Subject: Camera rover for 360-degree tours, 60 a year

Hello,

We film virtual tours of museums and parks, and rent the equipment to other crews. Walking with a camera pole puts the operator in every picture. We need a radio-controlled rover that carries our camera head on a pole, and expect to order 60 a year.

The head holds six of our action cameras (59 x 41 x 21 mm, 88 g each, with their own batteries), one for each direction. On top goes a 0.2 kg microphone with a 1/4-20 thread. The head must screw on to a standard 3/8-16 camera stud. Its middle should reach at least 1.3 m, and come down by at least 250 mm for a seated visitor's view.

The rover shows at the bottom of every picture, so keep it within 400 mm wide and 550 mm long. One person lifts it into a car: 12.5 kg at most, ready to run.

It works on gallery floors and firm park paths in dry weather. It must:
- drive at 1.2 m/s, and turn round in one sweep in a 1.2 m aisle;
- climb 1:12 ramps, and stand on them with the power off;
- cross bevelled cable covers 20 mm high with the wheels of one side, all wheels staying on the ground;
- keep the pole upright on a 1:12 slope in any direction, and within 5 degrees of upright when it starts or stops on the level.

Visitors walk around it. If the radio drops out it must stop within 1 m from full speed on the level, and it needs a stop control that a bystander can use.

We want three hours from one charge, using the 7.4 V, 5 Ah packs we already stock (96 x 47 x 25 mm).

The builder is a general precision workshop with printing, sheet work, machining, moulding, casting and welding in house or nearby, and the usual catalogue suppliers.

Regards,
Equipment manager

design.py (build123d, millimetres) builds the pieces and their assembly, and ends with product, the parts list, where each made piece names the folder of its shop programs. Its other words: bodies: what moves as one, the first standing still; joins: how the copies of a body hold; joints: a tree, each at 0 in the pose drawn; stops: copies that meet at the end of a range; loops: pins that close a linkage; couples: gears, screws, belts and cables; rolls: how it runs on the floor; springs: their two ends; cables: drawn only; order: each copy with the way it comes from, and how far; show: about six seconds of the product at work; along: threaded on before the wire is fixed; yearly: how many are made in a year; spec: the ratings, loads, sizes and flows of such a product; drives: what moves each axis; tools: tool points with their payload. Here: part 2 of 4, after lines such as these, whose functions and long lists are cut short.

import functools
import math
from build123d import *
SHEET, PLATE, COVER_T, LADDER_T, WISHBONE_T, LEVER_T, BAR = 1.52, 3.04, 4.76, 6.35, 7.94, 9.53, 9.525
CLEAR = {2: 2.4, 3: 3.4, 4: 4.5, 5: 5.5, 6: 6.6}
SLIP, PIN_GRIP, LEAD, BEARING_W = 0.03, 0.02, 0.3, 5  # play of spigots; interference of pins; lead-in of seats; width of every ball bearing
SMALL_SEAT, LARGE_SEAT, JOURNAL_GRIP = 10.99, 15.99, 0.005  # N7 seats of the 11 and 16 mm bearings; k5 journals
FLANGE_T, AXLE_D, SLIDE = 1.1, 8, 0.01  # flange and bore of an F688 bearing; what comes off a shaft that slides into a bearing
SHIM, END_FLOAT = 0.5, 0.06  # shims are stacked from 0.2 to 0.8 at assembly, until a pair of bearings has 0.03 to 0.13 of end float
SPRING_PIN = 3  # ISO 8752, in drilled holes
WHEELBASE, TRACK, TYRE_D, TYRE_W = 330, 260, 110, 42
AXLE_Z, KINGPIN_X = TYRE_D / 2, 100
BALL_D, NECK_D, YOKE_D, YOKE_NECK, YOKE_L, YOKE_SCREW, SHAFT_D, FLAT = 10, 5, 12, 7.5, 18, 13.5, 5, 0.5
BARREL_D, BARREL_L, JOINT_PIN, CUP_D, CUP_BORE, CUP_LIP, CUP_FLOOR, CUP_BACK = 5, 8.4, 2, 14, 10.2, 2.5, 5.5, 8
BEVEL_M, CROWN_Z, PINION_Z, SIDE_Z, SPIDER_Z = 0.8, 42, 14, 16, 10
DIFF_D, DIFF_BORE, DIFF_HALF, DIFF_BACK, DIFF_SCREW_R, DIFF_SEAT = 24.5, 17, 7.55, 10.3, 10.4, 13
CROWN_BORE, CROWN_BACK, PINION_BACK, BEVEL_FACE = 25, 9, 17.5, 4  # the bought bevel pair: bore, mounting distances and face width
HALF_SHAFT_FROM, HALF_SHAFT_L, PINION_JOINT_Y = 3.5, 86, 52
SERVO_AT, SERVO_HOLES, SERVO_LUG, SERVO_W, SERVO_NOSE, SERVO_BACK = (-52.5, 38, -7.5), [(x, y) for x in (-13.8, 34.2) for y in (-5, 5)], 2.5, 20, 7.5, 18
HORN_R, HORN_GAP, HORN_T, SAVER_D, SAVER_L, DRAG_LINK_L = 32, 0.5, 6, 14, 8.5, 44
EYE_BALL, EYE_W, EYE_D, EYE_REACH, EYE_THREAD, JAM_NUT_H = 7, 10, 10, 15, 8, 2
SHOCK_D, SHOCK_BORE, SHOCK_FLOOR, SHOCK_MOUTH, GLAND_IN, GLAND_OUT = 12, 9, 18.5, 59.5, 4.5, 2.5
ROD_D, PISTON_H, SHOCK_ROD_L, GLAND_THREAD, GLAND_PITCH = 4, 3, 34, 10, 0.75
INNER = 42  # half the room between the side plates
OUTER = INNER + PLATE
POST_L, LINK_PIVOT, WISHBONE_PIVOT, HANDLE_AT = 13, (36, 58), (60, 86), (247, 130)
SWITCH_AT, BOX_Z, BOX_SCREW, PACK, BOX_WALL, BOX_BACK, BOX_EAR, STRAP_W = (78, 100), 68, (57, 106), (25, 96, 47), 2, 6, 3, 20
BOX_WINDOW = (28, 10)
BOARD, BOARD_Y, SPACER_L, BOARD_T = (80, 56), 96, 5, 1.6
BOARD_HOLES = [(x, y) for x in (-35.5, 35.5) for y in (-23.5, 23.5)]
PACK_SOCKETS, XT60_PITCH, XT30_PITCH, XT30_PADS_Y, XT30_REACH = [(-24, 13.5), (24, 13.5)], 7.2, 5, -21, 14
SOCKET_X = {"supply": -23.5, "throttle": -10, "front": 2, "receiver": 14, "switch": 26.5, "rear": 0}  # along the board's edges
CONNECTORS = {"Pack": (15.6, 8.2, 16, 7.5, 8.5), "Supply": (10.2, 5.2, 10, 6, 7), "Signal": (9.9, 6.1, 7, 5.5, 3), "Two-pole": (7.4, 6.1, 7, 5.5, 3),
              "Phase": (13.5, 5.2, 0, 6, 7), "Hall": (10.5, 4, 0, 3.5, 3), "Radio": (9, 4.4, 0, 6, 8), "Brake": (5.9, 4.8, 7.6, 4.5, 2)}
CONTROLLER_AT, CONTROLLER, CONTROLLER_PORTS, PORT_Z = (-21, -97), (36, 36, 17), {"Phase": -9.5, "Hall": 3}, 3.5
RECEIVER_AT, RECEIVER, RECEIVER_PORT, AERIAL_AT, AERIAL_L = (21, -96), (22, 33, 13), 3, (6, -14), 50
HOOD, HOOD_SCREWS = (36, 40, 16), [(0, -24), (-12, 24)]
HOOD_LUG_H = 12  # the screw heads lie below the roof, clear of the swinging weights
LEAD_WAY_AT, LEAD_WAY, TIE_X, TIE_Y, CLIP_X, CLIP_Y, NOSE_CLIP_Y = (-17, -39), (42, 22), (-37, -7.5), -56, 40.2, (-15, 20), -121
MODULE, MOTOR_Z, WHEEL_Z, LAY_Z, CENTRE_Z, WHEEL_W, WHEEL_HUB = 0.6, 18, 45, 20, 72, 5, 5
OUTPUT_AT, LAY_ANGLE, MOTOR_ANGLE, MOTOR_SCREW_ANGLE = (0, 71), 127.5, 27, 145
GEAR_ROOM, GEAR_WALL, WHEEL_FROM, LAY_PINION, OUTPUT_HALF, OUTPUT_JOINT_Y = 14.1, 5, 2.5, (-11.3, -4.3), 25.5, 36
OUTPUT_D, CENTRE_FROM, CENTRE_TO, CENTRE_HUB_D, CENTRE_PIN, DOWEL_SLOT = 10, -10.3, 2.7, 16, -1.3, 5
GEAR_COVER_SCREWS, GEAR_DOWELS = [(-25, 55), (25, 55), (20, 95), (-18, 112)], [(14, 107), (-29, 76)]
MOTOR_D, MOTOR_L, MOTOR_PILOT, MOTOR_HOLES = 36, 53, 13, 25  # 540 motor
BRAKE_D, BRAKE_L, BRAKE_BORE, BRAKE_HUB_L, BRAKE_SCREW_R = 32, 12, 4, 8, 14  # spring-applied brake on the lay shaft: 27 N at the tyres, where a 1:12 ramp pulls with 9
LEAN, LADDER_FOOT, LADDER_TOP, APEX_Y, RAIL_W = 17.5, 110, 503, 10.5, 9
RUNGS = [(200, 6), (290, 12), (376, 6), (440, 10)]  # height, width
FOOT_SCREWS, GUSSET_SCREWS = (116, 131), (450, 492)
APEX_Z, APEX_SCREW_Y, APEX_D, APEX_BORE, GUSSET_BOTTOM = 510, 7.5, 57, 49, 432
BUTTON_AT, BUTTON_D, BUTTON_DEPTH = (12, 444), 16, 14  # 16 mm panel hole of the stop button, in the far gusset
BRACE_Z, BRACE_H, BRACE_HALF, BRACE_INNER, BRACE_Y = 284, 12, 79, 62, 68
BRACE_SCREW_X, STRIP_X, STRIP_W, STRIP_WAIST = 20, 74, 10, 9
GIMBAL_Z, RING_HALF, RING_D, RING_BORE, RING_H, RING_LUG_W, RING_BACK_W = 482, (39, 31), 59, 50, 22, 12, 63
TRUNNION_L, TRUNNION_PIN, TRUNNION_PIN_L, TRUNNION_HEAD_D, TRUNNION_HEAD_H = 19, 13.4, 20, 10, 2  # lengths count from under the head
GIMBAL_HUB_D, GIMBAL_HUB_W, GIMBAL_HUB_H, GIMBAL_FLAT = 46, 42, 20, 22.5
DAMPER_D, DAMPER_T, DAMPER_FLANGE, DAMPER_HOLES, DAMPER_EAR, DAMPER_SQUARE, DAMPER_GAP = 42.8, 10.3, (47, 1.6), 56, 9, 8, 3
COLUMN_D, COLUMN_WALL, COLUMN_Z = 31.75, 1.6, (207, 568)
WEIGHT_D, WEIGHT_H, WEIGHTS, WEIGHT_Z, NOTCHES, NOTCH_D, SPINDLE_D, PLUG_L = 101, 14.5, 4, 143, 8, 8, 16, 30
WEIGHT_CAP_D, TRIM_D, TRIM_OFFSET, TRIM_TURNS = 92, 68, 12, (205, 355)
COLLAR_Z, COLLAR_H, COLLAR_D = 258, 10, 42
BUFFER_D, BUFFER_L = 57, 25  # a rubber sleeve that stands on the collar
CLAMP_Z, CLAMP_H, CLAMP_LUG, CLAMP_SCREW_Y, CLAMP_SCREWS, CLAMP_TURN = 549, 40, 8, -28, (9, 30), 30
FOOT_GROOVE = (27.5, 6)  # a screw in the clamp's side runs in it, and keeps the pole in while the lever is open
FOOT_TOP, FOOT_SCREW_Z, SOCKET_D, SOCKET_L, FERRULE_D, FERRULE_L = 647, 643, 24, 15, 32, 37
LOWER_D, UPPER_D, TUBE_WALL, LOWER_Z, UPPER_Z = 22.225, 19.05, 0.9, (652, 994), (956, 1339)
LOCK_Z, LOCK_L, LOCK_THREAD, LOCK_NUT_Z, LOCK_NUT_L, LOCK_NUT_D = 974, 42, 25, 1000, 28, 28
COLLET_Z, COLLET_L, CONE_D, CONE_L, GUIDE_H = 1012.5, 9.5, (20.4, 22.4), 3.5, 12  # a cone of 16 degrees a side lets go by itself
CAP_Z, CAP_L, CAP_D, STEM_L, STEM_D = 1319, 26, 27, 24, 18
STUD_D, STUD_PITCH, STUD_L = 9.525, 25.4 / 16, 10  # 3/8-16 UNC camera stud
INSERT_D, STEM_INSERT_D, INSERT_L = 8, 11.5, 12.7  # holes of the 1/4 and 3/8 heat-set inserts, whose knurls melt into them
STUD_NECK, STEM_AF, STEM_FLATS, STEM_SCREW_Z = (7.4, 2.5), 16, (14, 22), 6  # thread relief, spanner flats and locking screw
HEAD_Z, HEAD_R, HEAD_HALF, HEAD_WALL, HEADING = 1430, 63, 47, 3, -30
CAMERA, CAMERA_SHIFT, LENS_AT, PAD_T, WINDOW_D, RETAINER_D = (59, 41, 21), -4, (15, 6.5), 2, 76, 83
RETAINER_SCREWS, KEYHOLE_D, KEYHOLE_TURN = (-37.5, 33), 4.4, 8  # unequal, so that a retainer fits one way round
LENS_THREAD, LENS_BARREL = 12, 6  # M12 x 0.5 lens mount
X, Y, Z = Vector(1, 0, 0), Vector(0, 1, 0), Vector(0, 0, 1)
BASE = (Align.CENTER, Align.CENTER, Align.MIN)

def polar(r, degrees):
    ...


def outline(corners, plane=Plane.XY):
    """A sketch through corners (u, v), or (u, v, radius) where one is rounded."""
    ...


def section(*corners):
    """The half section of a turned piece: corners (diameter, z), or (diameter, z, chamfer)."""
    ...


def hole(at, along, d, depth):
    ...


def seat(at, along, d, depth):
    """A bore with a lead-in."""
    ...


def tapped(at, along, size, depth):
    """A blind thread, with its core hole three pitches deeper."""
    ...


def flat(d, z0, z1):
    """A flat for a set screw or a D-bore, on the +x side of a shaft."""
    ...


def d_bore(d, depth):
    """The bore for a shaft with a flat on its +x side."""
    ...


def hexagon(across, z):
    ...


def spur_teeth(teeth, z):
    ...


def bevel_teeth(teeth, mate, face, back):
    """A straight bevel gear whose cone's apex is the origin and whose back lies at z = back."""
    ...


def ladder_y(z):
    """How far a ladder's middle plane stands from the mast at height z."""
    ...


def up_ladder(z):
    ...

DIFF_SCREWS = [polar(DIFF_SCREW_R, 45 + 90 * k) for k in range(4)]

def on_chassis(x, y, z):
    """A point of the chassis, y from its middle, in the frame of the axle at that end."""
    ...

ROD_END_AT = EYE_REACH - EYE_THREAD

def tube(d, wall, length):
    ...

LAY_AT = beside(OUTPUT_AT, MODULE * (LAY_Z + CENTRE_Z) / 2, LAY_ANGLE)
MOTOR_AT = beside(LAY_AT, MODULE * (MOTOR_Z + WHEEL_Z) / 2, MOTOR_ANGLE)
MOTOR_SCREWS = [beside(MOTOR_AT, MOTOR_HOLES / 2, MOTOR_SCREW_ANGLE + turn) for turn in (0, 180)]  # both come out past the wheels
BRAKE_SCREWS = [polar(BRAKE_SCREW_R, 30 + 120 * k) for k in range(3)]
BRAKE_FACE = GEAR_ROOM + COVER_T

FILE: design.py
def make_battery_box():
    """Its back lies on x = 0, and is thick enough for the pack to lift out past the counterweights."""
    deep, wide, high = BOX_BACK + PACK[0] + 1 + BOX_WALL, PACK[1] + 1 + 2 * BOX_WALL, PACK[2] - 2
    ear = BOX_SCREW[0] + 5
    with BuildPart() as box:
        extrude(outline([(0, -ear), (BOX_EAR, -ear, 1), (BOX_EAR, -wide / 2, 1), (deep, -wide / 2, 3), (deep, wide / 2, 3), (BOX_EAR, wide / 2, 1), (BOX_EAR, ear, 1), (0, ear)]), high)
        with BuildSketch(Plane.XY.offset(BOX_WALL)):  # bay of a 96 x 47 x 25 short pack
            with Locations((BOX_BACK + (PACK[0] + 1) / 2, 0)):
                RectangleRounded(PACK[0] + 1, PACK[1] + 1, 1)
        extrude(amount=high, mode=Mode.SUBTRACT)
        Box(2 * 1.4, STRAP_W + 1, high, align=BASE, mode=Mode.SUBTRACT)
        with BuildSketch(Plane.XZ), Locations((BOX_BACK + (PACK[0] + 1) / 2, high / 2)):  # a vent in each end
            SlotOverall(*BOX_WINDOW, rotation=90)
        extrude(amount=wide / 2, both=True, mode=Mode.SUBTRACT)
        for e in (-1, 1):
            hole((0, e * BOX_SCREW[0], BOX_SCREW[1] - BOX_Z), X, CLEAR[3], BOX_EAR)
            hole((0, e * WISHBONE_PIVOT[0], WISHBONE_PIVOT[1] - BOX_Z), X, 10, BOX_EAR)
    return box.part


def make_receiver_hood():
    wide, long, high = HOOD
    with BuildPart() as hood:
        with BuildSketch():
            RectangleRounded(wide, long, 4)
        extrude(amount=high)
        with BuildSketch():
            for x, y in HOOD_SCREWS:
                with Locations((x, y / 2)):
                    SlotCenterToCenter(abs(y), 7, rotation=90)
        extrude(amount=HOOD_LUG_H)
        with BuildSketch():
            RectangleRounded(wide - 3.6, long - 3.6, 2.2)
        extrude(amount=high - 1.8, mode=Mode.SUBTRACT)
        with Locations((RECEIVER_PORT, long / 2, 0)):  # the receiver's plug stands out through this notch
            Box(14, 6, 8, align=BASE, mode=Mode.SUBTRACT)
        for x, y in (*HOOD_SCREWS, AERIAL_AT):
            hole((x, y, 0), Z, CLEAR[3], high)
    return hood.part


def make_power_board():
    with BuildPart() as board:
        with BuildSketch():
            RectangleRounded(*BOARD, 2)
            with Locations(*BOARD_HOLES):
                Circle(1.6, mode=Mode.SUBTRACT)
            with Locations(*PACK_SOCKETS), GridLocations(XT60_PITCH, 0, 2, 1):
                Circle(2.25, mode=Mode.SUBTRACT)
            with Locations((SOCKET_X["supply"], XT30_PADS_Y)), GridLocations(XT30_PITCH, 0, 2, 1):
                Circle(0.95, mode=Mode.SUBTRACT)
        extrude(amount=BOARD_T)
    return board.part


# ---------------------------------------------------------------- tower


def make_ladder():
    """Its y runs up from the foot, and z = 0 is its middle plane."""
    inner, top = INNER - RAIL_W, up_ladder(LADDER_TOP)
    with BuildPart() as ladder:
        with BuildSketch(Plane.XY.offset(-LADDER_T / 2)) as plan:
            with Locations((-INNER + RAIL_W / 2, top / 2), (INNER - RAIL_W / 2, top / 2)):
                Rectangle(RAIL_W, top)
            for z, width in RUNGS:
                with Locations((0, up_ladder(z))):
                    Rectangle(2 * INNER, width)
            fillet([v for v in plan.vertices() if abs(abs(v.X) - inner) < 1e-3], 3)
            fillet([v for v in plan.vertices() if abs(abs(v.X) - INNER) < 1e-3], 1)
        extrude(amount=LADDER_T)
        for side in (-1, 1):
            hole((side * BRACE_SCREW_X, up_ladder(RUNGS[1][0]), -LADDER_T / 2), Z, CLEAR[3], LADDER_T)
            for z in (*FOOT_SCREWS, *GUSSET_SCREWS):
                hole((side * INNER, up_ladder(z), 0), -side * X, 3, RAIL_W)
    return ladder.part


GUSSET_HOLES = [*[(e * ladder_y(z), z) for e in (-1, 1) for z in GUSSET_SCREWS], *[(e * APEX_SCREW_Y, APEX_Z) for e in (-1, 1)]]


def make_gusset():
    """Its x and y are the rover's y and z, and its z points outward."""
    top = APEX_Z + 5
    low, high = ladder_y(GUSSET_BOTTOM) + 5, ladder_y(top) + 5
    with BuildPart() as gusset:
        extrude(outline([(-low, GUSSET_BOTTOM, 4), (low, GUSSET_BOTTOM, 4), (high, top, 3), (-high, top, 3)]), PLATE)
        seat((0, GIMBAL_Z, PLATE), -Z, LARGE_SEAT, PLATE)
        for y, z in GUSSET_HOLES:
            hole((y, z, 0), Z, CLEAR[3], PLATE)
    return gusset.part


def make_damper_gusset():
    """The far gusset, which also takes the pitch damper and the stop button."""
    with BuildPart() as gusset:
        add(make_gusset())
        for e in (-1, 1):
            hole((0, GIMBAL_Z + e * DAMPER_HOLES / 2, 0), Z, CLEAR[3], PLATE)
        hole((-BUTTON_AT[0], BUTTON_AT[1], 0), Z, BUTTON_D + 0.2, PLATE)
    return gusset.part


def make_apex_plate():
    with BuildPart() as plate:
        with BuildSketch() as plan:
            Rectangle(2 * INNER, 22)
            Circle(APEX_D / 2)
            fillet([v for v in plan.vertices() if abs(v.Y) > 1 and abs(v.X) < 30], 12)
            Circle(APEX_BORE / 2, mode=Mode.SUBTRACT)
        extrude(amount=LADDER_T)
        for side in (-1, 1):
            for e in (-1, 1):
                tapped((side * INNER, e * APEX_SCREW_Y, LADDER_T / 2), -side * X, 3, 8)
        tapped((-INNER, 0, LADDER_T / 2), X, 3, 9)  # for the pitch damper's upper screw
    return plate.part


def ladder_face(z):
    return ladder_y(z) - LADDER_T / 2 / math.cos(math.radians(LEAN))


BRACE_SECTION = [(-ladder_face(BRACE_Z), 0), (-BRACE_INNER, 0), (-BRACE_INNER, BRACE_H), (-ladder_face(BRACE_Z + BRACE_H), BRACE_H)]
LADDER_IN = Vector(0, *polar(1, -LEAN))  # square to the front ladder, inward


def rung_point(x, depth):
    """A point on the axis of a brace screw, that far inward from the front ladder's middle plane."""
    return Vector(x, -ladder_y(RUNGS[1][0]), RUNGS[1][0]) + LADDER_IN * depth


def make_brace_bar():
    with BuildPart() as bar:
        extrude(outline(BRACE_SECTION, Plane.YZ), BRACE_HALF, both=True)
        for side in (-1, 1):
            tapped(rung_point(side * BRACE_SCREW_X, LADDER_T / 2) - Z * BRACE_Z, LADDER_IN, 3, 6.5)
            hole((side * STRIP_X, -BRACE_Y, 0), Z, CLEAR[3], BRACE_H)
    return bar.part


def make_brace_strip():
    w, end = STRIP_W / 2, BRACE_Y + 5
    edge = lambda x: [(x, -end, 4), (x, -45, 30), (x - STRIP_WAIST, -12, 30), (x - STRIP_WAIST, 12, 30), (x, 45, 30), (x, end, 4)]
    with BuildPart() as strip:
        extrude(outline(edge(w) + edge(-w)[::-1]), PLATE)
        for e in (-1, 1):
            hole((0, e * BRACE_Y, 0), Z, CLEAR[3], PLATE)
    return strip.part


TRUNNION_SEAT = FLANGE_T + SHIM + END_FLOAT / 2  # from the face on which a bearing's flange lies to its trunnion's head
ROLL_PIN_Y, PITCH_PIN_X = (face + TRUNNION_SEAT - TRUNNION_PIN for face in (RING_HALF[1], OUTER))


def make_gimbal_ring():
    """Its square back takes the roll damper."""
    a, b = RING_HALF
    with BuildPart() as ring:
        with BuildSketch() as plan:
            Circle(RING_D / 2)
            RectangleRounded(2 * a, RING_LUG_W, 1)
            RectangleRounded(RING_BACK_W, b, 0.5, align=(Align.CENTER, Align.MIN))
            Polygon(polar(RING_D / 2, -130), (-10, -b), (10, -b), polar(RING_D / 2, -50), align=None)
            fillet([v for v in plan.vertices() if abs(abs(v.Y) - RING_LUG_W / 2) < 1e-3 and abs(v.X) < a - 2], 5)
        extrude(amount=RING_H / 2, both=True)
        Hole(RING_BORE / 2)
        for e in (-1, 1):
            seat((0, e * b, 0), -e * Y, LARGE_SEAT, b)
            seat((e * a, 0, 0), -e * X, AXLE_D, a)
            hole((e * PITCH_PIN_X, 0, -RING_H / 2), Z, SPRING_PIN, RING_H)
            tapped((e * DAMPER_HOLES / 2, b, 0), -Y, 3, 8)
    return ring.part


def make_gimbal_hub():
    with BuildPart() as hub:
        with BuildSketch():
            Circle(GIMBAL_HUB_D / 2)
            Rectangle(GIMBAL_HUB_W, 2 * GIMBAL_FLAT, mode=Mode.INTERSECT)
            Circle(COLUMN_D / 2 + 0.05, mode=Mode.SUBTRACT)
        extrude(amount=GIMBAL_HUB_H / 2, both=True)
        for e in (-1, 1):
            seat((0, e * GIMBAL_FLAT, 0), -e * Y, AXLE_D, GIMBAL_FLAT)
            hole((0, e * ROLL_PIN_Y, -GIMBAL_HUB_H / 2), Z, SPRING_PIN, GIMBAL_HUB_H)
    return hub.part


def make_trunnion(head_h=TRUNNION_HEAD_H):
    """It slides through a bearing that is already home, and is pinned in the ring or the hub: it clamps nothing."""
    d = AXLE_D - SLIDE
    with BuildPart() as trunnion:
        revolve(section((0, -TRUNNION_L), (d, -TRUNNION_L, 0.5), (d, 0), (TRUNNION_HEAD_D, 0), (TRUNNION_HEAD_D, head_h, 0.5), (0, head_h)), Axis.Z)
        hole((-AXLE_D / 2, 0, -TRUNNION_PIN), X, SPRING_PIN, AXLE_D)
    return trunnion.part


TRUNNION_SQUARE = (1, 11.5)


def make_damper_trunnion():
    """Its head runs on as the square that turns a damper's rotor."""
    start, end = TRUNNION_SQUARE
    with BuildPart() as trunnion:
        add(make_trunnion(end))
        with BuildSketch(Plane.XY.offset(start)):
            Circle(TRUNNION_HEAD_D)
            Rectangle(DAMPER_SQUARE - SLIP, DAMPER_SQUARE - SLIP, mode=Mode.SUBTRACT)
        extrude(amount=end - start, mode=Mode.SUBTRACT)
    return trunnion.part


# ---------------------------------------------------------------- mast

STACK_H, PLUG_PIN, SPINDLE_PIN_L, WEIGHT_KEY_R = WEIGHTS * WEIGHT_H, 24, 32, 19


def make_column():
    with BuildPart() as column:
        add(tube(COLUMN_D, COLUMN_WALL, COLUMN_Z[1] - COLUMN_Z[0]))
        hole((0, -COLUMN_D / 2, GIMBAL_Z - COLUMN_Z[0]), Y, AXLE_D + 0.2, COLUMN_D)
        hole((-COLUMN_D / 2, 0, PLUG_PIN), X, 4, COLUMN_D)
    return column.part


def make_counterweight():
    with BuildPart() as weight:
        revolve(section((SPINDLE_D + 0.2, 0), (WEIGHT_D, 0, 2), (WEIGHT_D, WEIGHT_H, 2), (SPINDLE_D + 0.2, WEIGHT_H)), Axis.Z)
        with BuildSketch(), PolarLocations(WEIGHT_D / 2 - 1 + NOTCH_D / 2, NOTCHES):
            SlotCenterToCenter(NOTCH_D, NOTCH_D)
        extrude(amount=WEIGHT_H, mode=Mode.SUBTRACT)
        hole((0, WEIGHT_KEY_R, 0), Z, 5.3, WEIGHT_H)
    return weight.part


SPINDLE_FLANGE = COLUMN_Z[0] - WEIGHT_Z - STACK_H


def make_weight_spindle():
    """Its flange lies on the weights at z = 0."""
    plug, top, bottom = COLUMN_D - 2 * COLUMN_WALL - 0.1, SPINDLE_FLANGE + PLUG_L, 0.5 - STACK_H
    with BuildPart() as spindle:
        revolve(section((0, bottom), (SPINDLE_D, bottom, 0.5), (SPINDLE_D, 0), (47, 0, 0.3), (47, SPINDLE_FLANGE, 1), (plug, SPINDLE_FLANGE), (plug, top, 0.8), (0, top)), Axis.Z)
        tapped((0, 0, bottom), Z, 6, 14)
        hole((-plug / 2, 0, SPINDLE_FLANGE + PLUG_PIN), X, 4 - PIN_GRIP, plug)
        hole((0, WEIGHT_KEY_R, 0), Z, 5 - PIN_GRIP, SPINDLE_FLANGE)
    return spindle.part


def make_weight_cap():
    """It clamps the stack, and is ballast itself."""
    with BuildPart() as cap:
        Cylinder(WEIGHT_CAP_D / 2, LADDER_T, align=BASE)
        with Locations((0, 0, LADDER_T)):
            CounterSinkHole(CLEAR[6] / 2, 6.72, counter_sink_angle=90)
    return cap.part


def make_trim_weight():
    """One of two eccentrics on the column: turned against each other, they bring the mast plumb."""
    with BuildPart() as weight:
        with Locations((TRIM_OFFSET, 0, 0)):
            Cylinder(TRIM_D / 2, LEVER_T, align=BASE)
        Hole((COLUMN_D + 0.3) / 2)
        hole((0, 0, LEVER_T / 2), -X, 3, TRIM_D)
    return weight.part


def split_ring(height, slit):
    """A ring on the column, with two pinch lugs on its -y side."""
    with BuildSketch() as plan:
        Circle(COLLAR_D / 2)
        with Locations((0, (CLAMP_SCREW_Y - 7) / 2)):
            RectangleRounded(2 * CLAMP_LUG, 7 - CLAMP_SCREW_Y, 2)
        fillet([v for v in plan.vertices() if abs(math.hypot(v.X, v.Y) - COLLAR_D / 2) < 1e-3 and abs(v.Y) > 1], 5)
        Circle(COLUMN_D / 2, mode=Mode.SUBTRACT)
        with Locations((0, CLAMP_SCREW_Y)):
            Rectangle(slit, -CLAMP_SCREW_Y, mode=Mode.SUBTRACT)
    extrude(plan.sketch, height)


def pinch_hole(size, z):
    hole((-CLAMP_LUG, CLAMP_SCREW_Y, z), X, CLEAR[size], CLAMP_LUG)
    hole((0, CLAMP_SCREW_Y, z), X, size, CLAMP_LUG)


SLIT = 1.6


def make_buffer_collar():
    with BuildPart() as collar:
        split_ring(COLLAR_H, SLIT)
        pinch_hole(4, COLLAR_H / 2)
    return collar.part


def make_pole_clamp():
    with BuildPart() as clamp:
        split_ring(CLAMP_H, SLIT)
        for z in CLAMP_SCREWS:
            pinch_hole(5, z)
            hole((0, 0, z), X, 5, COLLAR_D)
        with Locations((0, 0, CLAMP_H / 2)):  # the lever's half opens while the other holds the column
            Box(2 * COLLAR_D, COLLAR_D, SLIT, align=(Align.CENTER, Align.MAX, Align.CENTER), mode=Mode.SUBTRACT)
    return clamp.part


def make_clamp_lever():
    with BuildPart() as lever:
        extrude(outline([(-6, -9, 5), (9, -11, 14), (22, 0, 14), (25, 13, 2.5), (8, 6, 12), (-6, 7, 5)]), LEVER_T)
        hole((0, 0, 0), Z, 5, LEVER_T)
    return lever.part


FOOT_SCREW_ANGLES = (40, 160, 280)


def make_pole_foot():
    shoulder, top = CLAMP_Z + CLAMP_H + 0.5 - COLUMN_Z[1], FOOT_TOP - COLUMN_Z[1]
    spigot = COLUMN_D - 0.08  # with room for its hard anodising
    low, high = (CLAMP_Z + CLAMP_SCREWS[1] - COLUMN_Z[1] + e * FOOT_GROOVE[1] / 2 for e in (-1, 1))
    with BuildPart() as foot:
        revolve(section((22, 0), (spigot, 0, 0.8), (spigot, low), (FOOT_GROOVE[0], low), (FOOT_GROOVE[0], high), (spigot, high),
                        (spigot, shoulder), (37, shoulder, 0.5), (37, shoulder + 19), (29, shoulder + 28), (29, top - 17), (38, top - 8), (38, top, 0.5),
                        (SOCKET_D, top, 0.4), (SOCKET_D, top - SOCKET_L - 0.5), (22, top - SOCKET_L - 0.5)), Axis.Z)
        for angle in FOOT_SCREW_ANGLES:
            hole((0, 0, FOOT_SCREW_Z - COLUMN_Z[1]), (*polar(1, angle), 0), 3, 20)
    return foot.part


def make_pole_ferrule():
    floor, bore = LOWER_Z[0] - FOOT_TOP, LOWER_D + 0.1
    with BuildPart() as ferrule:
        revolve(section((18, -SOCKET_L), (SOCKET_D - 0.06, -SOCKET_L, 0.5), (SOCKET_D - 0.06, 0), (FERRULE_D, 0, 0.5), (FERRULE_D, FERRULE_L, 1.5), (bore, FERRULE_L, 0.4), (bore, floor), (18, floor)), Axis.Z)
    return ferrule.part


def make_lower_tube():
    return tube(LOWER_D, TUBE_WALL, LOWER_Z[1] - LOWER_Z[0])


def make_upper_tube():
    return tube(UPPER_D, TUBE_WALL, UPPER_Z[1] - UPPER_Z[0])


LOCK_RELIEF = LOWER_Z[1] - LOCK_Z + 2


def make_lock_sleeve():
    shoulder, bore, guide = LOWER_Z[1] - LOCK_Z, LOWER_D + 0.1, UPPER_D + 0.2
    cone = CONE_L * (CONE_D[1] - guide) / (CONE_D[1] - CONE_D[0])
    with BuildPart() as sleeve:
        revolve(section((bore, 0, 0.3), (26.5, 0, 0.8), (26.5, LOCK_RELIEF), (23.6, LOCK_RELIEF), (23.6, LOCK_RELIEF + 2), (LOCK_THREAD, LOCK_RELIEF + 2), (LOCK_THREAD, LOCK_L, 0.6),
                        (CONE_D[1], LOCK_L), (guide, LOCK_L - cone), (guide, shoulder), (bore, shoulder)), Axis.Z)
    return sleeve.part


def make_lock_collet():
    with BuildPart() as collet:
        revolve(section((UPPER_D, 0), (CONE_D[0], 0), (CONE_D[1], CONE_L), (CONE_D[1], COLLET_L), (UPPER_D, COLLET_L)), Axis.Z)
        with Locations((UPPER_D / 2, 0, 0)):
            Box(6, SLIT, COLLET_L, align=BASE, mode=Mode.SUBTRACT)
    return collet.part


LOCK_SHOULDER = COLLET_Z + COLLET_L - LOCK_NUT_Z


def make_lock_nut():
    with BuildPart() as nut:
        revolve(section((LOCK_THREAD, 0), (LOCK_NUT_D, 0, 0.5), (LOCK_NUT_D, LOCK_NUT_L, 1.5), (UPPER_D + 0.45, LOCK_NUT_L), (UPPER_D + 0.45, LOCK_SHOULDER), (LOCK_THREAD, LOCK_SHOULDER)), Axis.Z)
    return nut.part


def make_guide_bush():
    plug, head = UPPER_D - 2 * TUBE_WALL - 0.1, LOWER_D - 2 * TUBE_WALL - 0.25
    with BuildPart() as bush:
        revolve(section((12, -GUIDE_H), (head, -GUIDE_H, 0.6), (head, 0), (plug, 0), (plug, 18, 0.6), (12, 18)), Axis.Z)
    return bush.part


def camera_stud(z):
    """The half section of a 3/8-16 stud on a shoulder at that height."""
    neck, relief = STUD_NECK
    return [(neck, z), (neck, z + relief), (STUD_D, z + relief), (STUD_D, z + STUD_L, 1), (0, z + STUD_L)]


def make_pole_cap():
    bore, floor = UPPER_D + 0.1, UPPER_Z[1] - CAP_Z
    with BuildPart() as cap:
        revolve(section((bore, 0, 0.3), (CAP_D, 0, 1), (CAP_D, CAP_L, 2.5), *camera_stud(CAP_L), (0, floor), (bore, floor)), Axis.Z)
    return cap.part


def make_head_stem():
    """It is screwed into the cage at 3 N m with thread lock, and stays there; on the pole it is hand-tight, and locked by a nylon-tipped screw."""
    with BuildPart() as stem:
        revolve(section((STUD_D, 0), (STEM_D, 0, 0.5), (STEM_D, STEM_L, 0.5), *camera_stud(STEM_L), (0, STUD_L + 6), (8, STUD_L + 6), (8, STUD_L + 3), (STUD_D, STUD_L + 3)), Axis.Z)
        with Locations(*[(side * (STEM_AF / 2 + 1), 0, STEM_FLATS[0]) for side in (-1, 1)]):
            Box(2, STEM_D, STEM_FLATS[1] - STEM_FLATS[0], align=BASE, mode=Mode.SUBTRACT)
        hole((0, 0, STEM_SCREW_Z), Y, 4, STEM_D)
    return stem.part


# ---------------------------------------------------------------- head

CYCLE = [(Z, -Y), (X, Z), (Y, X)]
HEAD_FACES = [Plane(way * out * HEAD_HALF, x_dir=way * long, z_dir=way * out) for out, long in CYCLE for way in (1, -1)]
CORNER = Vector(1, 1, 1).normalized()
STEM_SEAT = HEAD_Z - CAP_Z - CAP_L - STEM_L
POCKET = CAMERA[2] + PAD_T


def make_camera_cage():
    side, inside, rib, floor = 2 * HEAD_HALF, HEAD_HALF - POCKET, RETAINER_D - 1, 3.3
    block = HEAD_HALF - HEAD_WALL - inside + floor
    with BuildPart() as cage:
        Sphere(HEAD_R)
        Box(side, side, side, mode=Mode.INTERSECT)
        with BuildPart(mode=Mode.SUBTRACT):
            Sphere(HEAD_R - HEAD_WALL)
            Box(side - 2 * HEAD_WALL, side - 2 * HEAD_WALL, side - 2 * HEAD_WALL, mode=Mode.INTERSECT)
        for face in HEAD_FACES:
            hole(face.origin, -face.z_dir, WINDOW_D, HEAD_WALL)
        for face in HEAD_FACES:  # each camera's floor is a side wall of its two neighbours
            with Locations(face.offset(-POCKET - floor)):
                Box(rib, 2 * inside, floor, align=BASE)
            with Locations(face.offset(-POCKET)):
                Box(rib, 7, POCKET, align=BASE)
        with Locations(*[Vector(e, e, e) * (HEAD_HALF - HEAD_WALL - block / 2) for e in (-1, 1)]):  # the corners of stem and payload are solid, and run into three floors each
            Box(block, block, block)
        Sphere(HEAD_R, mode=Mode.INTERSECT)
        for face in HEAD_FACES:
            with Locations(face.offset(-POCKET)), Locations((CAMERA_SHIFT, 0)):
                Box(CAMERA[0] + 0.6, CAMERA[1] + 0.4, POCKET, align=BASE, mode=Mode.SUBTRACT)
            hole(face.offset(-POCKET).origin, -face.z_dir, 22, floor)
            for x in RETAINER_SCREWS:
                hole(face.from_local_coords((x, 0)), -face.z_dir, 3, 6)
        for out, d in ((-CORNER, STEM_INSERT_D), (CORNER, INSERT_D)):
            hole(out * STEM_SEAT, out, 40, 5)
            hole(out * STEM_SEAT, -out, d, INSERT_L + 1)
    return cage.part


def make_camera_retainer():
    """With its two screws slackened, it is twisted and lifted off over their heads."""
    with BuildPart() as retainer:
        with BuildSketch():
            Circle(RETAINER_D / 2)
            with BuildSketch(mode=Mode.SUBTRACT) as window:
                Circle(WINDOW_D / 2)
                with Locations((CAMERA_SHIFT, 0)):
                    Rectangle(CAMERA[0] - 4, RETAINER_D, mode=Mode.INTERSECT)
                fillet(window.vertices(), 5)
            for x in RETAINER_SCREWS:
                SlotArc(Edge.make_three_point_arc(*[polar(x, k * KEYHOLE_TURN / 2) for k in range(3)]), CLEAR[2], mode=Mode.SUBTRACT)
                with Locations(polar(x, KEYHOLE_TURN)):
                    Circle(KEYHOLE_D / 2, mode=Mode.SUBTRACT)
        extrude(amount=SHEET)
    return retainer.part


# ---------------------------------------------------------------- bought parts

SCREW_HEADS = {"ISO4762": {2: (3.8, 2, 1.5), 3: (5.5, 3, 2.5), 4: (7, 4, 3), 5: (8.5, 5, 4)}, "ISO7380": {3: (5.7, 1.65, 2), 4: (7.6, 2.2, 2.5), 5: (9.5, 2.75, 3)},
               "ISO10642": {3: (6.72, 1.86, 2), 6: (13.44, 3.72, 4)}, "ISO4026": {3: (3, 0, 1.5), 4: (4, 0, 2)}}


def make_screw(standard, d, length):
    head, high, key = SCREW_HEADS[standard][d]
    top = {"ISO4762": [(d, 0), (head, 0), (head, high, d / 12), (0, high)], "ISO7380": [(d, 0), (head, 0), (head, 0.25), (0.85 * head, 0.6 * high), (0.5 * head, high), (0, high)],
           "ISO10642": [(d, -high), (head, 0), (0, 0)], "ISO4026": [(d, 0), (0, 0)]}[standard]
    with BuildPart() as screw:
        revolve(section((0, -length), (d, -length, 0.12 * d), *top), Axis.Z)
        extrude(hexagon(key, top[-1][1]), -0.45 * d, mode=Mode.SUBTRACT)
    return screw.part


def make_lock_nut_m3():
    with BuildPart() as nut:
        extrude(hexagon(5.5, 0), 2.4)
        Cylinder(2.6, 4, align=BASE)
        Hole(1.5)
    return nut.part


def make_jam_nut(d=ROD_D, across=7, height=JAM_NUT_H):
    with BuildPart() as nut:
        extrude(hexagon(across, 0), height)
        Hole(d / 2)
    return nut.part


def make_dowel(d, length):
    with BuildPart() as pin:
        revolve(section((0, 0), (d, 0, d / 10), (d, length, d / 10), (0, length)), Axis.Z)
    return pin.part


def make_spring_pin(length):
    """Free, it is 3.4 across; it is drawn nearly closed, as it sits."""
    d, bore = SPRING_PIN + 2 * PIN_GRIP, SPRING_PIN - 1.2
    with BuildPart() as pin:
        revolve(section((bore, 0), (d, 0, 0.3), (d, length, 0.3), (bore, length)), Axis.Z)
        Box(d, 0.3, length, align=(Align.MIN, Align.CENTER, Align.MIN), mode=Mode.SUBTRACT)
    return pin.part


BEARINGS = {"688": (8, 10.6, 16, None), "F688": (8, 10.6, 16, (18, FLANGE_T)), "685": (5, 6.9, 11, None), "F685": (5, 6.9, 11, (12.5, 1))}


def make_inner_ring(kind):
    bore, race, _, _ = BEARINGS[kind]
    return tube(race, (race - bore) / 2, BEARING_W)


def make_outer_ring(kind):
    """A flange, if it has one, lies at z = 0."""
    _, race, d, flange = BEARINGS[kind]
    foot = [(flange[0], 0), flange, (d, flange[1])] if flange else [(d, 0, 0.3)]
    with BuildPart() as ring:
        revolve(section((race + 0.4, 0), *foot, (d, BEARING_W, 0.3), (race + 0.4, BEARING_W)), Axis.Z)
    return ring.part


def make_o_ring():
    with BuildPart() as ring:
        Torus(2.5, 0.5)
    return ring.part


def make_rod_end():
    """The shank runs along z, and the eye along x."""
    with BuildPart() as end:
        Cylinder(EYE_D / 2, 3.2, rotation=(0, 90, 0))
        revolve(section((0, 3.8), (3.2, 3.8), (6.6, 7.5), (6.6, EYE_REACH, 0.3), (0, EYE_REACH)), Axis.Z)
        Sphere(EYE_BALL / 2 + 0.03, mode=Mode.SUBTRACT)
        hole((0, 0, EYE_REACH), -Z, ROD_D, EYE_THREAD + 0.8)
    return end.part


def make_rod_end_ball():
    half = [(3.05, EYE_W / 2), (5.4, EYE_W / 2), (5.4, EYE_W / 2 - 0.5), (4, 3.4)]
    with BuildPart() as ball:
        Sphere(EYE_BALL / 2)
        revolve(section(*half, *[(d, -z) for d, z in half[::-1]]), Axis.Z)
        Hole(3.05 / 2)
    return ball.part

def make_crown_wheel():
    with BuildPart() as wheel:
        bevel_teeth(CROWN_Z, PINION_Z, BEVEL_FACE, CROWN_BACK)
        seat((0, 0, CROWN_BACK), -Z, CROWN_BORE, CROWN_BACK)
    return wheel.part


def make_bevel_pinion():
    with BuildPart() as pinion:
        bevel_teeth(PINION_Z, CROWN_Z, BEVEL_FACE, PINION_BACK)
        d_bore(SHAFT_D, PINION_BACK)
    return pinion.part


def make_side_gear():
    with BuildPart() as gear:
        bevel_teeth(SIDE_Z, SPIDER_Z, 2.4, DIFF_HALF - 0.05)
        d_bore(SHAFT_D, DIFF_HALF)
    return gear.part


def make_spider_gear():
    with BuildPart() as gear:
        bevel_teeth(SPIDER_Z, SIDE_Z, 2.4, DIFF_BORE / 2)
        Sphere(DIFF_BORE / 2 - 0.06, mode=Mode.INTERSECT)  # a domed back, which runs in the case's bore
        Hole(3.05 / 2)
    return gear.part


def make_motor():
    """Its face is z = 0, and its shaft points to +z."""
    with BuildPart() as motor:
        revolve(section((5.2, 2), (MOTOR_PILOT - 0.05, 2, 0.3), (MOTOR_PILOT - 0.05, 0), (MOTOR_D, 0, 0.8), (MOTOR_D, -MOTOR_L, 1.5), (0, -MOTOR_L), (0, 4 - MOTOR_L), (5.2, 4 - MOTOR_L)), Axis.Z)
        hole((0, 0, -8), -Z, 17, MOTOR_L - 16)
        with Locations((-MOTOR_D / 2 - 2, 0, 4 - MOTOR_L)):  # terminals and sensor socket
            Box(8, 20, 6)
        for x, y in MOTOR_SCREWS:
            hole((x - MOTOR_AT[0], y - MOTOR_AT[1], 0), -Z, 3, 6)
    return motor.part


def make_motor_rotor():
    with BuildPart() as rotor:
        revolve(section((0, 16), (SHAFT_D, 16, 0.3), (SHAFT_D, -8.1), (16, -8.1), (16, 8.1 - MOTOR_L), (SHAFT_D, 8.1 - MOTOR_L), (SHAFT_D, 4.1 - MOTOR_L), (0, 4.1 - MOTOR_L)), Axis.Z)
        flat(SHAFT_D, 4, 16)
    return rotor.part


def make_motor_pinion():
    with BuildPart() as pinion:
        Cylinder(5.5, 5, align=BASE)
        extrude(spur_teeth(MOTOR_Z, 5), 6.2)
        Hole(SHAFT_D / 2)
        hole((0, 0, 2.5), X, 3, 6)
    return pinion.part


def make_brake():
    """Its mounting face is z = 0; springs clamp the disc until its coil is fed."""
    with BuildPart() as brake:
        revolve(section((8.4, 0), (BRAKE_D, 0, 0.3), (BRAKE_D, BRAKE_L), (8.4, BRAKE_L), (8.4, 3.6), (23, 3.6), (23, 1.4), (8.4, 1.4)), Axis.Z)
        for x, y in BRAKE_SCREWS:
            hole((x, y, 0), Z, CLEAR[2], BRAKE_L)
    return brake.part


def make_brake_disc():
    with BuildPart() as disc:
        revolve(section((0, 0.5), (8, 0.5), (8, 1.5), (22, 1.5), (22, 3.5), (8, 3.5), (8, BRAKE_HUB_L), (0, BRAKE_HUB_L)), Axis.Z)
        d_bore(BRAKE_BORE, BRAKE_HUB_L)
    return disc.part


def make_damper():
    """Its flange lies on z = 0, with its ears along x."""
    flange_d, flange_t = DAMPER_FLANGE
    with BuildPart() as case:
        with BuildSketch():
            Circle(flange_d / 2)
            SlotCenterToCenter(DAMPER_HOLES, DAMPER_EAR)
            with GridLocations(DAMPER_HOLES, 0, 2, 1):
                Circle(CLEAR[4] / 2, mode=Mode.SUBTRACT)
        extrude(amount=flange_t)
        revolve(section((0, 0), (DAMPER_D, 0), (DAMPER_D, DAMPER_T, 1), (0, DAMPER_T)), Axis.Z)
        hole((0, 0, 0), Z, 14.1, DAMPER_T)
        hole((0, 0, 3.9), Z, 38.2, 2.2)
    return case.part


def make_damper_rotor():
    with BuildPart() as rotor:
        revolve(section((0, 0), (14, 0), (14, 4), (38, 4), (38, 6), (14, 6), (14, DAMPER_T), (0, DAMPER_T)), Axis.Z)
        Box(DAMPER_SQUARE, DAMPER_SQUARE, DAMPER_T, align=BASE, mode=Mode.SUBTRACT)
    return rotor.part


def make_servo():
    """Its lugs lie on z = 0, and its shaft points down."""
    middle = (SERVO_HOLES[0][0] + SERVO_HOLES[-1][0]) / 2
    with BuildPart() as servo:
        with BuildSketch(Plane.XY.offset(-SERVO_NOSE)):
            with Locations((middle, 0)):
                RectangleRounded(40.4, SERVO_W, 1.5)
        extrude(amount=SERVO_NOSE + SERVO_BACK)
        with BuildSketch():
            with Locations((middle, 0)):
                RectangleRounded(54.5, 19, 2)
            with Locations(*SERVO_HOLES):
                Circle(CLEAR[3] / 2, mode=Mode.SUBTRACT)
        extrude(amount=SERVO_LUG)
        hole((0, 0, -SERVO_NOSE), Z, 6, 6)
    return servo.part


def make_servo_output():
    with BuildPart() as shaft:  # 25-tooth spline
        revolve(section((3, -11.5), (5.9, -11.5), (5.9, -1.6), (0, -1.6), (0, -5.5), (3, -5.5)), Axis.Z)
    return shaft.part


HORN_SEAT = 7


def make_servo_horn():
    """A servo saver, whose arm lies along x."""
    with BuildPart() as horn:
        Cylinder(SAVER_D / 2, SAVER_L + HORN_T, align=BASE)
        extrude(outline([(0, -6), (HORN_R + 3.5, -3.5, 3), (HORN_R + 3.5, 3.5, 3), (0, 6)], Plane.XY.offset(SAVER_L)), HORN_T)
        Hole(1.6)
        hole((0, 0, 0), Z, 5.9, 3.5)
        hole((0, 0, HORN_SEAT), Z, 7, SAVER_L)
        hole((HORN_R, 0, SAVER_L), Z, 3, HORN_T)
    return horn.part


def make_saver_ring():
    """The saver's C-shaped spring."""
    with BuildPart() as ring:
        add(tube(SAVER_D + 2, 1, SAVER_L - 0.5))
        with Locations((-SAVER_D / 2, 0, 0)):
            Box(4, 4, SAVER_L, align=BASE, mode=Mode.SUBTRACT)
    return ring.part


def rounded_block(size, radius):
    with BuildPart() as block:
        Box(*size, align=BASE)
        fillet(block.edges(), radius)
    return block.part


def keyed(wide, thick, plane=Plane.XY):
    """A connector's section, with two corners cut off so that it goes in one way round."""
    w, t, key = wide / 2, thick / 2, 0.3 * thick
    return outline([(-w, -t), (w - key, -t), (w, key - t), (w, t - key), (w - key, t), (-w, t)], plane)


def plug_room(kind, mouth=Plane.XY):
    wide, thick, _, deep, _ = CONNECTORS[kind]
    extrude(keyed(wide - 2, thick - 2, mouth), -deep, mode=Mode.SUBTRACT)


def make_socket(kind):
    """Its mouth lies on z = 0."""
    wide, thick, long, _, _ = CONNECTORS[kind]
    with BuildPart() as socket:
        extrude(keyed(wide, thick), -long)
        plug_room(kind)
    return socket.part


def make_plug(kind):
    wide, thick, _, deep, grip = CONNECTORS[kind]
    with BuildPart() as plug:
        extrude(keyed(wide - 1.96, thick - 1.96), -deep)
        extrude(keyed(wide, thick), grip)
    return plug.part


def rear_port(x, size):
    return Plane((x, size[1] / 2, PORT_Z), x_dir=X, z_dir=Y)


def make_speed_controller():
    wide, long, high = CONTROLLER
    with BuildPart() as controller:
        with BuildSketch():
            RectangleRounded(wide, long, 1.5)
        extrude(amount=high)
        with Locations((0, 0, high - 4)), GridLocations(4, 0, 8, 1):
            Box(2, long, 4, align=BASE, mode=Mode.SUBTRACT)
        for kind, x in CONTROLLER_PORTS.items():
            plug_room(kind, rear_port(x, CONTROLLER))
    return controller.part


def make_receiver():
    with BuildPart() as receiver:
        add(rounded_block(RECEIVER, 1))
        with Locations((*AERIAL_AT, RECEIVER[2])):
            Cylinder(0.8, AERIAL_L, align=BASE)
        plug_room("Radio", rear_port(RECEIVER_PORT, RECEIVER))
    return receiver.part


def make_mast_buffer():
    return tube(BUFFER_D, (BUFFER_D - COLUMN_D) / 2 - SLIP, BUFFER_L)


def make_battery_strap():
    with BuildPart() as strap:
        with BuildSketch(Plane.XZ):
            RectangleRounded(BOX_BACK + PACK[0] + 1 + BOX_WALL - 1.4 + 2.4, PACK[2] + BOX_WALL + 2.4, 1.3)
            Rectangle(BOX_BACK + PACK[0] + 1 + BOX_WALL - 1.4, PACK[2] + BOX_WALL, mode=Mode.SUBTRACT)
        extrude(amount=STRAP_W / 2, both=True)
    return strap.part


def make_deck_grommet():
    wide, long = LEAD_WAY
    with BuildPart() as grommet:
        with BuildSketch(Plane.XY.offset(-0.8)):
            RectangleRounded(wide + 4, long + 4, 6)
            RectangleRounded(wide - 1.6, long - 1.6, 3.2, mode=Mode.SUBTRACT)
        extrude(amount=PLATE + 1.6)
        with BuildSketch():
            Rectangle(wide + 6, long + 6)
            RectangleRounded(wide, long, 4, mode=Mode.SUBTRACT)
        extrude(amount=PLATE, mode=Mode.SUBTRACT)
    return grommet.part


def make_cable_tie():
    """Its lower run lies under z = 0."""
    wide, high = TIE_X[1] - TIE_X[0] - 1, PLATE + 4.5
    with BuildPart() as tie:
        with BuildSketch(Plane.XZ), Locations((0, high / 2)):
            RectangleRounded(wide + 2, high + 2, 1.2)
            Rectangle(wide, high, mode=Mode.SUBTRACT)
        extrude(amount=1.25, both=True)
        with Locations((wide / 2 - 3, 0, high)):
            Box(4.5, 4.5, 3.5, align=BASE)
    return tie.part


def make_cable_clip():
    """The lead runs along y, 3 above the origin."""
    with BuildPart() as clip:
        extrude(outline([(-9, 0), (1.2, 0), (1.2, 1.9), (-1.2, 1.9), (-1.2, 4), (1.2, 4), (1.2, 5), (-2.5, 5, 1), (-2.5, 1.2), (-9, 1.2)], Plane.XZ), 5, both=True)
    return clip.part


def make_switch():
    with BuildPart() as switch:
        Box(21, 15, 2, align=BASE)
        with Locations((0, 0, -11)):
            Box(16, 12.7, 11, align=BASE)
        Box(19, 12.7, 4, align=(Align.CENTER, Align.CENTER, Align.CENTER))
        for side in (-1, 1):  # sprung wings that catch behind the panel
            wing = [(8, -11), (9.2, -11), (10.1, -PLATE), (9.2, -PLATE), (8.6, -10), (8, -10)]
            extrude(outline([(side * u, v) for u, v in wing], Plane.XZ), 3, both=True)
        with Locations((0, 0, -17.1)), GridLocations(7, 0, 2, 1):
            Box(0.8, 4.8, 6.1, align=BASE)
        extrude(outline([(-8.3, 2), (8.3, 2), (8.3, 5.1), (-8.3, 3.1)], Plane.XZ), 5, both=True)
    return switch.part


def make_stop_button():
    """The panel's face is z = 0."""
    with BuildPart() as button:
        revolve(section((0, -BUTTON_DEPTH), (14.5, -BUTTON_DEPTH, 0.5), (14.5, -8), (BUTTON_D, -8), (BUTTON_D, 0), (19, 0), (19, 7, 0.5), (10, 7), (10, 2), (12, 2), (12, -4), (0, -4)), Axis.Z)
    return button.part


def make_stop_button_head():
    with BuildPart() as head:
        revolve(section((0, 0), (12, 0), (12, 2), (10, 2), (10, 11), (24, 11), (24, 16), (16, 18.5), (0, 19)), Axis.Z)
    return head.part


def make_camera():
    """Its front lies on z = 0."""
    with BuildPart() as camera:
        with BuildSketch():
            RectangleRounded(*CAMERA[:2], 3)
        extrude(amount=-CAMERA[2])
        with Locations((-17, -10, 0)):  # mode button
            Cylinder(5, 0.8, align=BASE)
        with Locations((-17, 8, -0.4)):  # display
            Box(14, 16, 1, align=BASE, mode=Mode.SUBTRACT)
        for y, size in ((-9.5, (7.8, 3.2)), (10.5, (11.5, 1.2))):  # USB socket and card slot, reached through the window of the next face
            with Locations((CAMERA[0] / 2, y, -16.5)):
                Box(10, *size, mode=Mode.SUBTRACT)
        hole(LENS_AT, -Z, LENS_THREAD, LENS_BARREL + 1)
    return camera.part


def make_lens():
    with BuildPart() as lens:
        revolve(section((0, -LENS_BARREL), (LENS_THREAD, -LENS_BARREL), (LENS_THREAD, 0), (23, 0), (23, 6.5, 1), (17, 6.5), (15, 5), (8, 6), (0, 6.3)), Axis.Z)
    return lens.part


def make_camera_pad():
    with BuildPart() as pad:
        with BuildSketch():
            RectangleRounded(44, 26, 3)
        extrude(amount=PAD_T + 1)
    return pad.part


def make_insert(d, outside, length):
    with BuildPart() as insert:
        revolve(section((d, 0), (outside, 0), (outside, -length), (d, -length)), Axis.Z)
    return insert.part


def make_stud(d, length):
    with BuildPart() as stud:
        revolve(section((0, -length), (d, -length, 0.12 * d), (d, 0), (0, 0)), Axis.Z)
    return stud.part


# ---------------------------------------------------------------- assembly: where each copy lies, what it moves with, and how it goes in

PLACES, BODIES, JOINS, JOINTS, LOOPS, COUPLES, SPRINGS, STOPS, DRIVES, WHEELS = {}, {"chassis": []}, [], [], [], [], [], [], [], []
SCREWS = {}
PHASE = {"front": {-1: Y, 1: Z}, "rear": {-1: Z, 1: Y}}
SWIVEL = {"tilt": [-15, 15], "lean": [-15, 15], "turn": [-60, 60]}


def at(origin, z=Z, x=None):
    """A place whose z runs along z, and whose x lies as near to x as it can."""
    z = Vector(z).normalized()
    x = Vector(x) if x is not None else X if abs(z.X) < 0.9 else Y
    return Location(Plane(origin, x_dir=(x - z * x.dot(z)).normalized(), z_dir=z))


def point(place, p=(0, 0, 0)):
    return (place * Pos(p)).position


def way(place, v=Z):
    return point(place, v) - place.position


def xyz(v):
    return [round(c, 6) for c in v]


def put(piece, place, body="chassis"):
    PLACES.setdefault(piece, []).append(place)
    name = f"{piece}-{len(PLACES[piece])}"
    BODIES.setdefault(body, []).append(name)
    return name


def step(names, direction=None, travel=30):
    names = [names] if isinstance(names, str) else list(names)
    return {"put": names, "from": xyz(direction.normalized()), "travel": travel} if direction else {"put": names}


def guided(name, *moves):
    """A piece that comes in round a corner; the moves lead from its place outward."""
    return {"put": [name], "path": [xyz(move) for move in moves]}


def group(name, steps, direction=None, travel=30):
    return [{"group": name, "steps": steps}, step("@" + name, direction, travel)]


def screws(standard, d, length, places, body="chassis", lock="thread lock"):
    """Locked screws, all driven the same way."""
    piece = {"ISO4762": "Cap", "ISO7380": "Button", "ISO10642": "Countersunk", "ISO4026": "Set"}[standard] + f" screw M{d}x{length}, {lock}"
    SCREWS[piece] = (standard, d, length)
    return step([put(piece, place, body) for place in places], way(places[0]), length + 2)


def join(a, b, how):
    JOINS.append([a, b, how])


def joint(name, kind, on, moves, place, axis=Z, **more):
    JOINTS.append({"name": name, "type": kind, "on": on, "moves": moves, "at": xyz(place.position), "axis": xyz(way(place, axis)), **more})


def loop(a, b, place, axis=Z, **more):
    LOOPS.append({"between": [a, b], "at": xyz(place.position), "axis": xyz(way(place, axis)), **more})


def couple(follows, drive, ratio, *between):
    COUPLES.append({"follows": follows, "drive": drive, "ratio": ratio, "between": list(between)})


def bearing(kind, place, inner, outer, seat=None, direction=None):
    """Both rings, pressed into the seat from the flange's side."""
    rings = [put(f"Bearing {kind} inner ring", place, inner), put(f"Bearing {kind} outer ring", place, outer)]
    if seat:
        join(rings[1], seat, "press")
    return step(rings, direction or -way(place), 8)


def solve(error, low=-50, high=50):
    """Where a rising or falling function passes through zero."""
    for _ in range(50):
        middle = (low + high) / 2
        low, high = (middle, high) if error(middle) * error(low) > 0 else (low, middle)
    return middle


def ball_end(centre, shank, bolt, body, mount):
    """A ball end of that body, whose ball is bolted to the mount."""
    return step([put("Ball end", at(centre, shank, bolt), body), put("Ball end ball", at(centre, bolt), mount)], -shank, EYE_THREAD + 2)


def link(piece, body, a, b, bolt, on, to, direction, adjustable=False, far_bolt=None, stud=False, swivel=SWIVEL):
    """A rod or a bought stud with two ball ends, from point a of one body to point b of another."""
    along, far_bolt = (b - a).normalized(), far_bolt or bolt
    steps = [step(put(piece, at(a + along * ROD_END_AT, -along if stud else along), body))]
    for eye, shank, across, mount in ((a, along, bolt, on), (b, -along, far_bolt, to)):
        if adjustable:
            steps.append(step(put("Jam nut", at(eye + shank * EYE_REACH, shank, shank.cross(across)), body), -shank, EYE_THREAD + 4))
        steps.append(ball_end(eye, shank, across, body, mount))
    joint(body, "ball", on, body, at(a, along, bolt), X, range=swivel)
    loop(body, to, at(b, far_bolt), type="ball")
    return group(body, steps, direction, 14)


def shock(name, a, b, bolt, on, to, direction, spring):
    """From its body's eye a to its rod's eye b: a sealed shock with a spring inside, four fifths full of 300 cSt oil."""
    along, length = (b - a).normalized(), (b - a).length
    frame, rod_body, piston_at = at(a, along, bolt), name + " rod", length - ROD_END_AT - SHOCK_ROD_L
    body, gland = put("Shock body", frame, name), put("Shock gland", frame * Pos(0, 0, SHOCK_MOUTH), name)
    rod, piston = (put(piece, frame * Pos(0, 0, piston_at), rod_body) for piece in ("Shock rod", "Shock piston"))
    join(gland, body, "glue")  # screwed in with thread sealant, and can be opened
    closing = group(name + " gland", [step(gland), step(put("Rod seal", frame * Pos(0, 0, SHOCK_MOUTH + 0.65), name), along, 4)], along, 30)
    coil = put(spring, frame * Pos(0, 0, SHOCK_FLOOR), name)
    SPRINGS.append({"copy": coil, "from": [name, xyz(point(frame, (0, 0, SHOCK_FLOOR)))], "to": [rod_body, xyz(point(frame, (0, 0, piston_at)))]})
    steps = [step(body), step(coil, along, 45), *group(name + " piston", [step(rod), step(piston, -along, PISTON_H + 2)], along, 45)]
    steps += [*closing, ball_end(a, along, bolt, name, on), rod_end := ball_end(b, -along, bolt, rod_body, to)]
    for threaded in (piston, rod_end["put"][0]):
        join(threaded, rod, "glue")  # screwed on, with a drop of adhesive on the thread
    stroke = [round(SHOCK_MOUTH + GLAND_OUT + EYE_REACH - length, 2), round(SHOCK_MOUTH - GLAND_IN - PISTON_H - piston_at, 2)]
    joint(name, "ball", on, name, frame, X, range=SWIVEL)
    joint(rod_body, "slide", name, rod_body, frame * Pos(0, 0, SHOCK_MOUTH), range=stroke)
    STOPS.extend([{"joint": rod_body, "at": stroke[0], "between": [rod_end["put"][0], gland]}, {"joint": rod_body, "at": stroke[1], "between": [piston, gland]}])
    loop(rod_body, to, at(b, bolt), type="ball")
    return group(name, steps, direction, 14)


def universal_joint(name, yoke_place, shaft, cup, cup_place, cup_body):
    """The steps that pin a yoke of the shaft's body into a cup; the barrel turns about the yoke's y, and the pin lies along the cup's x."""
    across = way(cup_place, X)
    yoke = put("Joint yoke", yoke_place, shaft)
    barrel = put("Joint barrel", at(yoke_place.position, way(yoke_place, Y), across), name)
    pin = put("Joint pin", at(cup_place.position - across * CUP_D / 2, across), cup_body)
    join(pin, cup, "press")
    return [step(yoke), step(barrel, way(yoke_place, Y), 12), step(cup, way(cup_place), 12), step(pin, across, CUP_D + 2)]


def yoke_screw(yoke_place, body):
    return screws("ISO4026", 3, 4, [yoke_place * at((SHAFT_D / 2 - FLAT + 4, 0, -YOKE_SCREW), X)], body)


def axle_frame(end):
    return Pos(0, -WHEELBASE / 2, AXLE_Z) if end == "front" else Pos(0, WHEELBASE / 2, AXLE_Z) * Rot(0, 0, 180)


def prop_shaft(end):
    """The places of the joint at the gearbox and of that at the axle, each with z toward the other."""
    frame = axle_frame(end)
    a, b = point(frame, on_chassis(0, OUTPUT_JOINT_Y, OUTPUT_AT[1])), point(frame, (0, PINION_JOINT_Y, 0))
    return at(a, b - a, Z), at(b, a - b, Z)


def meshing(angle, teeth, toward, mate):
    """The angle of a wheel that lies in the direction toward from a gear which stands at that angle."""
    return toward + 180 + 180 / mate - (angle - toward) * teeth / mate


def build_differential(name, frame, on):
    """An axle's differential, packed with grease, with its crown wheel on the -x side."""
    body, place, outputs = f"{name} differential", frame * at((0, 0, 0), X, Y), {-1: f"{name} half shaft 1", 1: f"{name} half shaft 2"}
    out, lid = way(place), put("Differential lid", place, body)
    case, crown = (put(piece, frame * at((0, 0, 0), -X, Y), body) for piece in ("Differential case", "Crown wheel"))
    gears = {side: put("Side gear", frame * at((0, 0, 0), side * X, PHASE[name][side]), output) for side, output in outputs.items()}
    spiders = [put("Spider gear", frame * at((0, 0, 0), e * Z, Y), f"{name} spider {k}") for k, e in ((1, 1), (2, -1))]
    pin = put("Spider pin", frame * Pos(0, 0, -12), body)
    join(pin, case, "press")
    join(crown, case, "press")
    joint(body, "hinge", on, body, place)
    for k, side in ((1, -1), (2, 1)):
        joint(outputs[side], "hinge", body, outputs[side], place)
        joint(f"{name} spider {k}", "hinge", body, f"{name} spider {k}", frame, -side * Z)
        couple(f"{name} spider {k}", outputs[-1], SIDE_Z / SPIDER_Z, spiders[k - 1], gears[-1])
    couple(outputs[1], f"{name} spider 1", -SPIDER_Z / SIDE_Z, gears[1], spiders[0])
    return case, lid, crown, [step(case), step(crown, out, 20), step(gears[-1], out, 18), step(spiders, out, 15), step(pin, way(frame), 26), step(gears[1], out, 18), step(lid, out, 22),
                              screws("ISO4762", 2, 6, [place * Pos(x, y, DIFF_BACK) for x, y in DIFF_SCREWS], body)]


def build_gearbox():
    def axis(centre, y, sign, angle=-90):
        u, v = polar(1, angle)
        return at((centre[0], y, centre[1]), sign * Y, (u, 0, v))

    def bearings(seat, sign):
        small = bearing("F685", axis(LAY_AT, sign * (GEAR_ROOM - 1), sign), "lay shaft", "chassis", seat)
        join(small["put"][0], lay, "press")
        return [small, bearing("F688", axis(OUTPUT_AT, sign * DIFF_SEAT, sign), "output shaft", "chassis", seat)]

    back = GEAR_ROOM + GEAR_WALL
    case, cover = put("Gearbox case", at((0, back, 0), -Y)), put("Gearbox cover", at((0, -GEAR_ROOM, 0), -Y))
    lay_angle = meshing(180, CENTRE_Z, LAY_ANGLE, LAY_Z)
    face, lay_place = at((MOTOR_AT[0], back, MOTOR_AT[1]), -Y), axis(LAY_AT, 0, 1, lay_angle)
    rotor_place = axis(MOTOR_AT, back, -1, meshing(lay_angle, WHEEL_Z, MOTOR_ANGLE, MOTOR_Z))
    motor, rotor, pinion = put("Drive motor", face), put("Drive motor rotor", rotor_place, "rotor"), put("Motor pinion", rotor_place * Pos(0, 0, 5.4), "rotor")
    lay, wheel = put("Lay shaft", lay_place, "lay shaft"), put("Spur wheel", lay_place * Pos(0, 0, WHEEL_FROM), "lay shaft")
    grub = screws("ISO4026", 3, 4, [lay_place * at((3 - FLAT + 4, 0, WHEEL_FROM + WHEEL_W + WHEEL_HUB / 2), X)], "lay shaft")
    output_place = axis(OUTPUT_AT, 0, 1)
    output, centre_wheel = (put(piece, output_place, "output shaft") for piece in ("Output shaft", "Centre wheel"))
    pin = put("Centre pin", output_place * at((-CENTRE_HUB_D / 2, 0, CENTRE_PIN), X), "output shaft")
    join(pin, centre_wheel, "press")
    dowels = [put("Cover dowel", at((x, 5.5 - GEAR_ROOM, z), -Y)) for x, z in GEAR_DOWELS]
    for dowel in dowels:
        join(dowel, case, "press")
    steps = [step(case), *bearings(case, 1),
             *group("motor", [step([motor, rotor]), step(pinion, -Y, 14), screws("ISO4026", 3, 3, [rotor_place * at((5, 0, 7.9), X)], "rotor")], Y, 20),
             screws("ISO4762", 3, 10, [at((x, GEAR_ROOM, z), -Y) for x, z in MOTOR_SCREWS]), *group("lay shaft", [step(lay), step(wheel, Y, 18), grub], -Y, 35),
             *group("output shaft", [step(output), step(centre_wheel, -Y, 30), step(pin, way(output_place, X), 18)], -Y, 45),
             step(dowels, -Y, 8), *group("gearbox cover", [step(cover), *bearings(cover, -1)], -Y, 20),
             screws("ISO4762", 3, 10, [at((x, -GEAR_ROOM - COVER_T, z), -Y) for x, z in GEAR_COVER_SCREWS])]
    brake = at((LAY_AT[0], -BRAKE_FACE, LAY_AT[1]), -Y)
    steps += [step([put("Drive brake", brake), put("Drive brake disc", axis(LAY_AT, -BRAKE_FACE, -1, lay_angle), "lay shaft")], -Y, 12),
              screws("ISO4762", 2, 16, [brake * Pos(x, y, BRAKE_L) for x, y in BRAKE_SCREWS])]
    joint("drive", "hinge", "chassis", "output shaft", output_place)
    joint("lay shaft", "hinge", "chassis", "lay shaft", lay_place)
    joint("rotor", "hinge", "chassis", "rotor", axis(MOTOR_AT, back, 1))
    couple("lay shaft", "drive", -CENTRE_Z / LAY_Z, lay, centre_wheel)
    couple("rotor", "lay shaft", -WHEEL_Z / MOTOR_Z, pinion, wheel)
    DRIVES.append({"joint": "drive", "by": [motor, rotor], "rated": 0.45, "peak": 1.3, "speed": 4900, "brake": True})
    for end, sign in (("front", -1), ("rear", 1)):
        yoke, cup = axis(OUTPUT_AT, sign * OUTPUT_JOINT_Y, sign), prop_shaft(end)[0]
        barrel, sleeve = f"{end} gearbox barrel", f"{end} shaft sleeve"
        steps += group(sleeve, universal_joint(barrel, yoke, "output shaft", put("Shaft sleeve", cup, sleeve), cup, sleeve), sign * Y, 12)
        steps.append(yoke_screw(yoke, "output shaft"))
        joint(barrel, "hinge", "output shaft", barrel, yoke, Y, range=[-33, 10])
        joint(sleeve, "hinge", barrel, sleeve, cup, X, range=[-22, 22])
    return steps
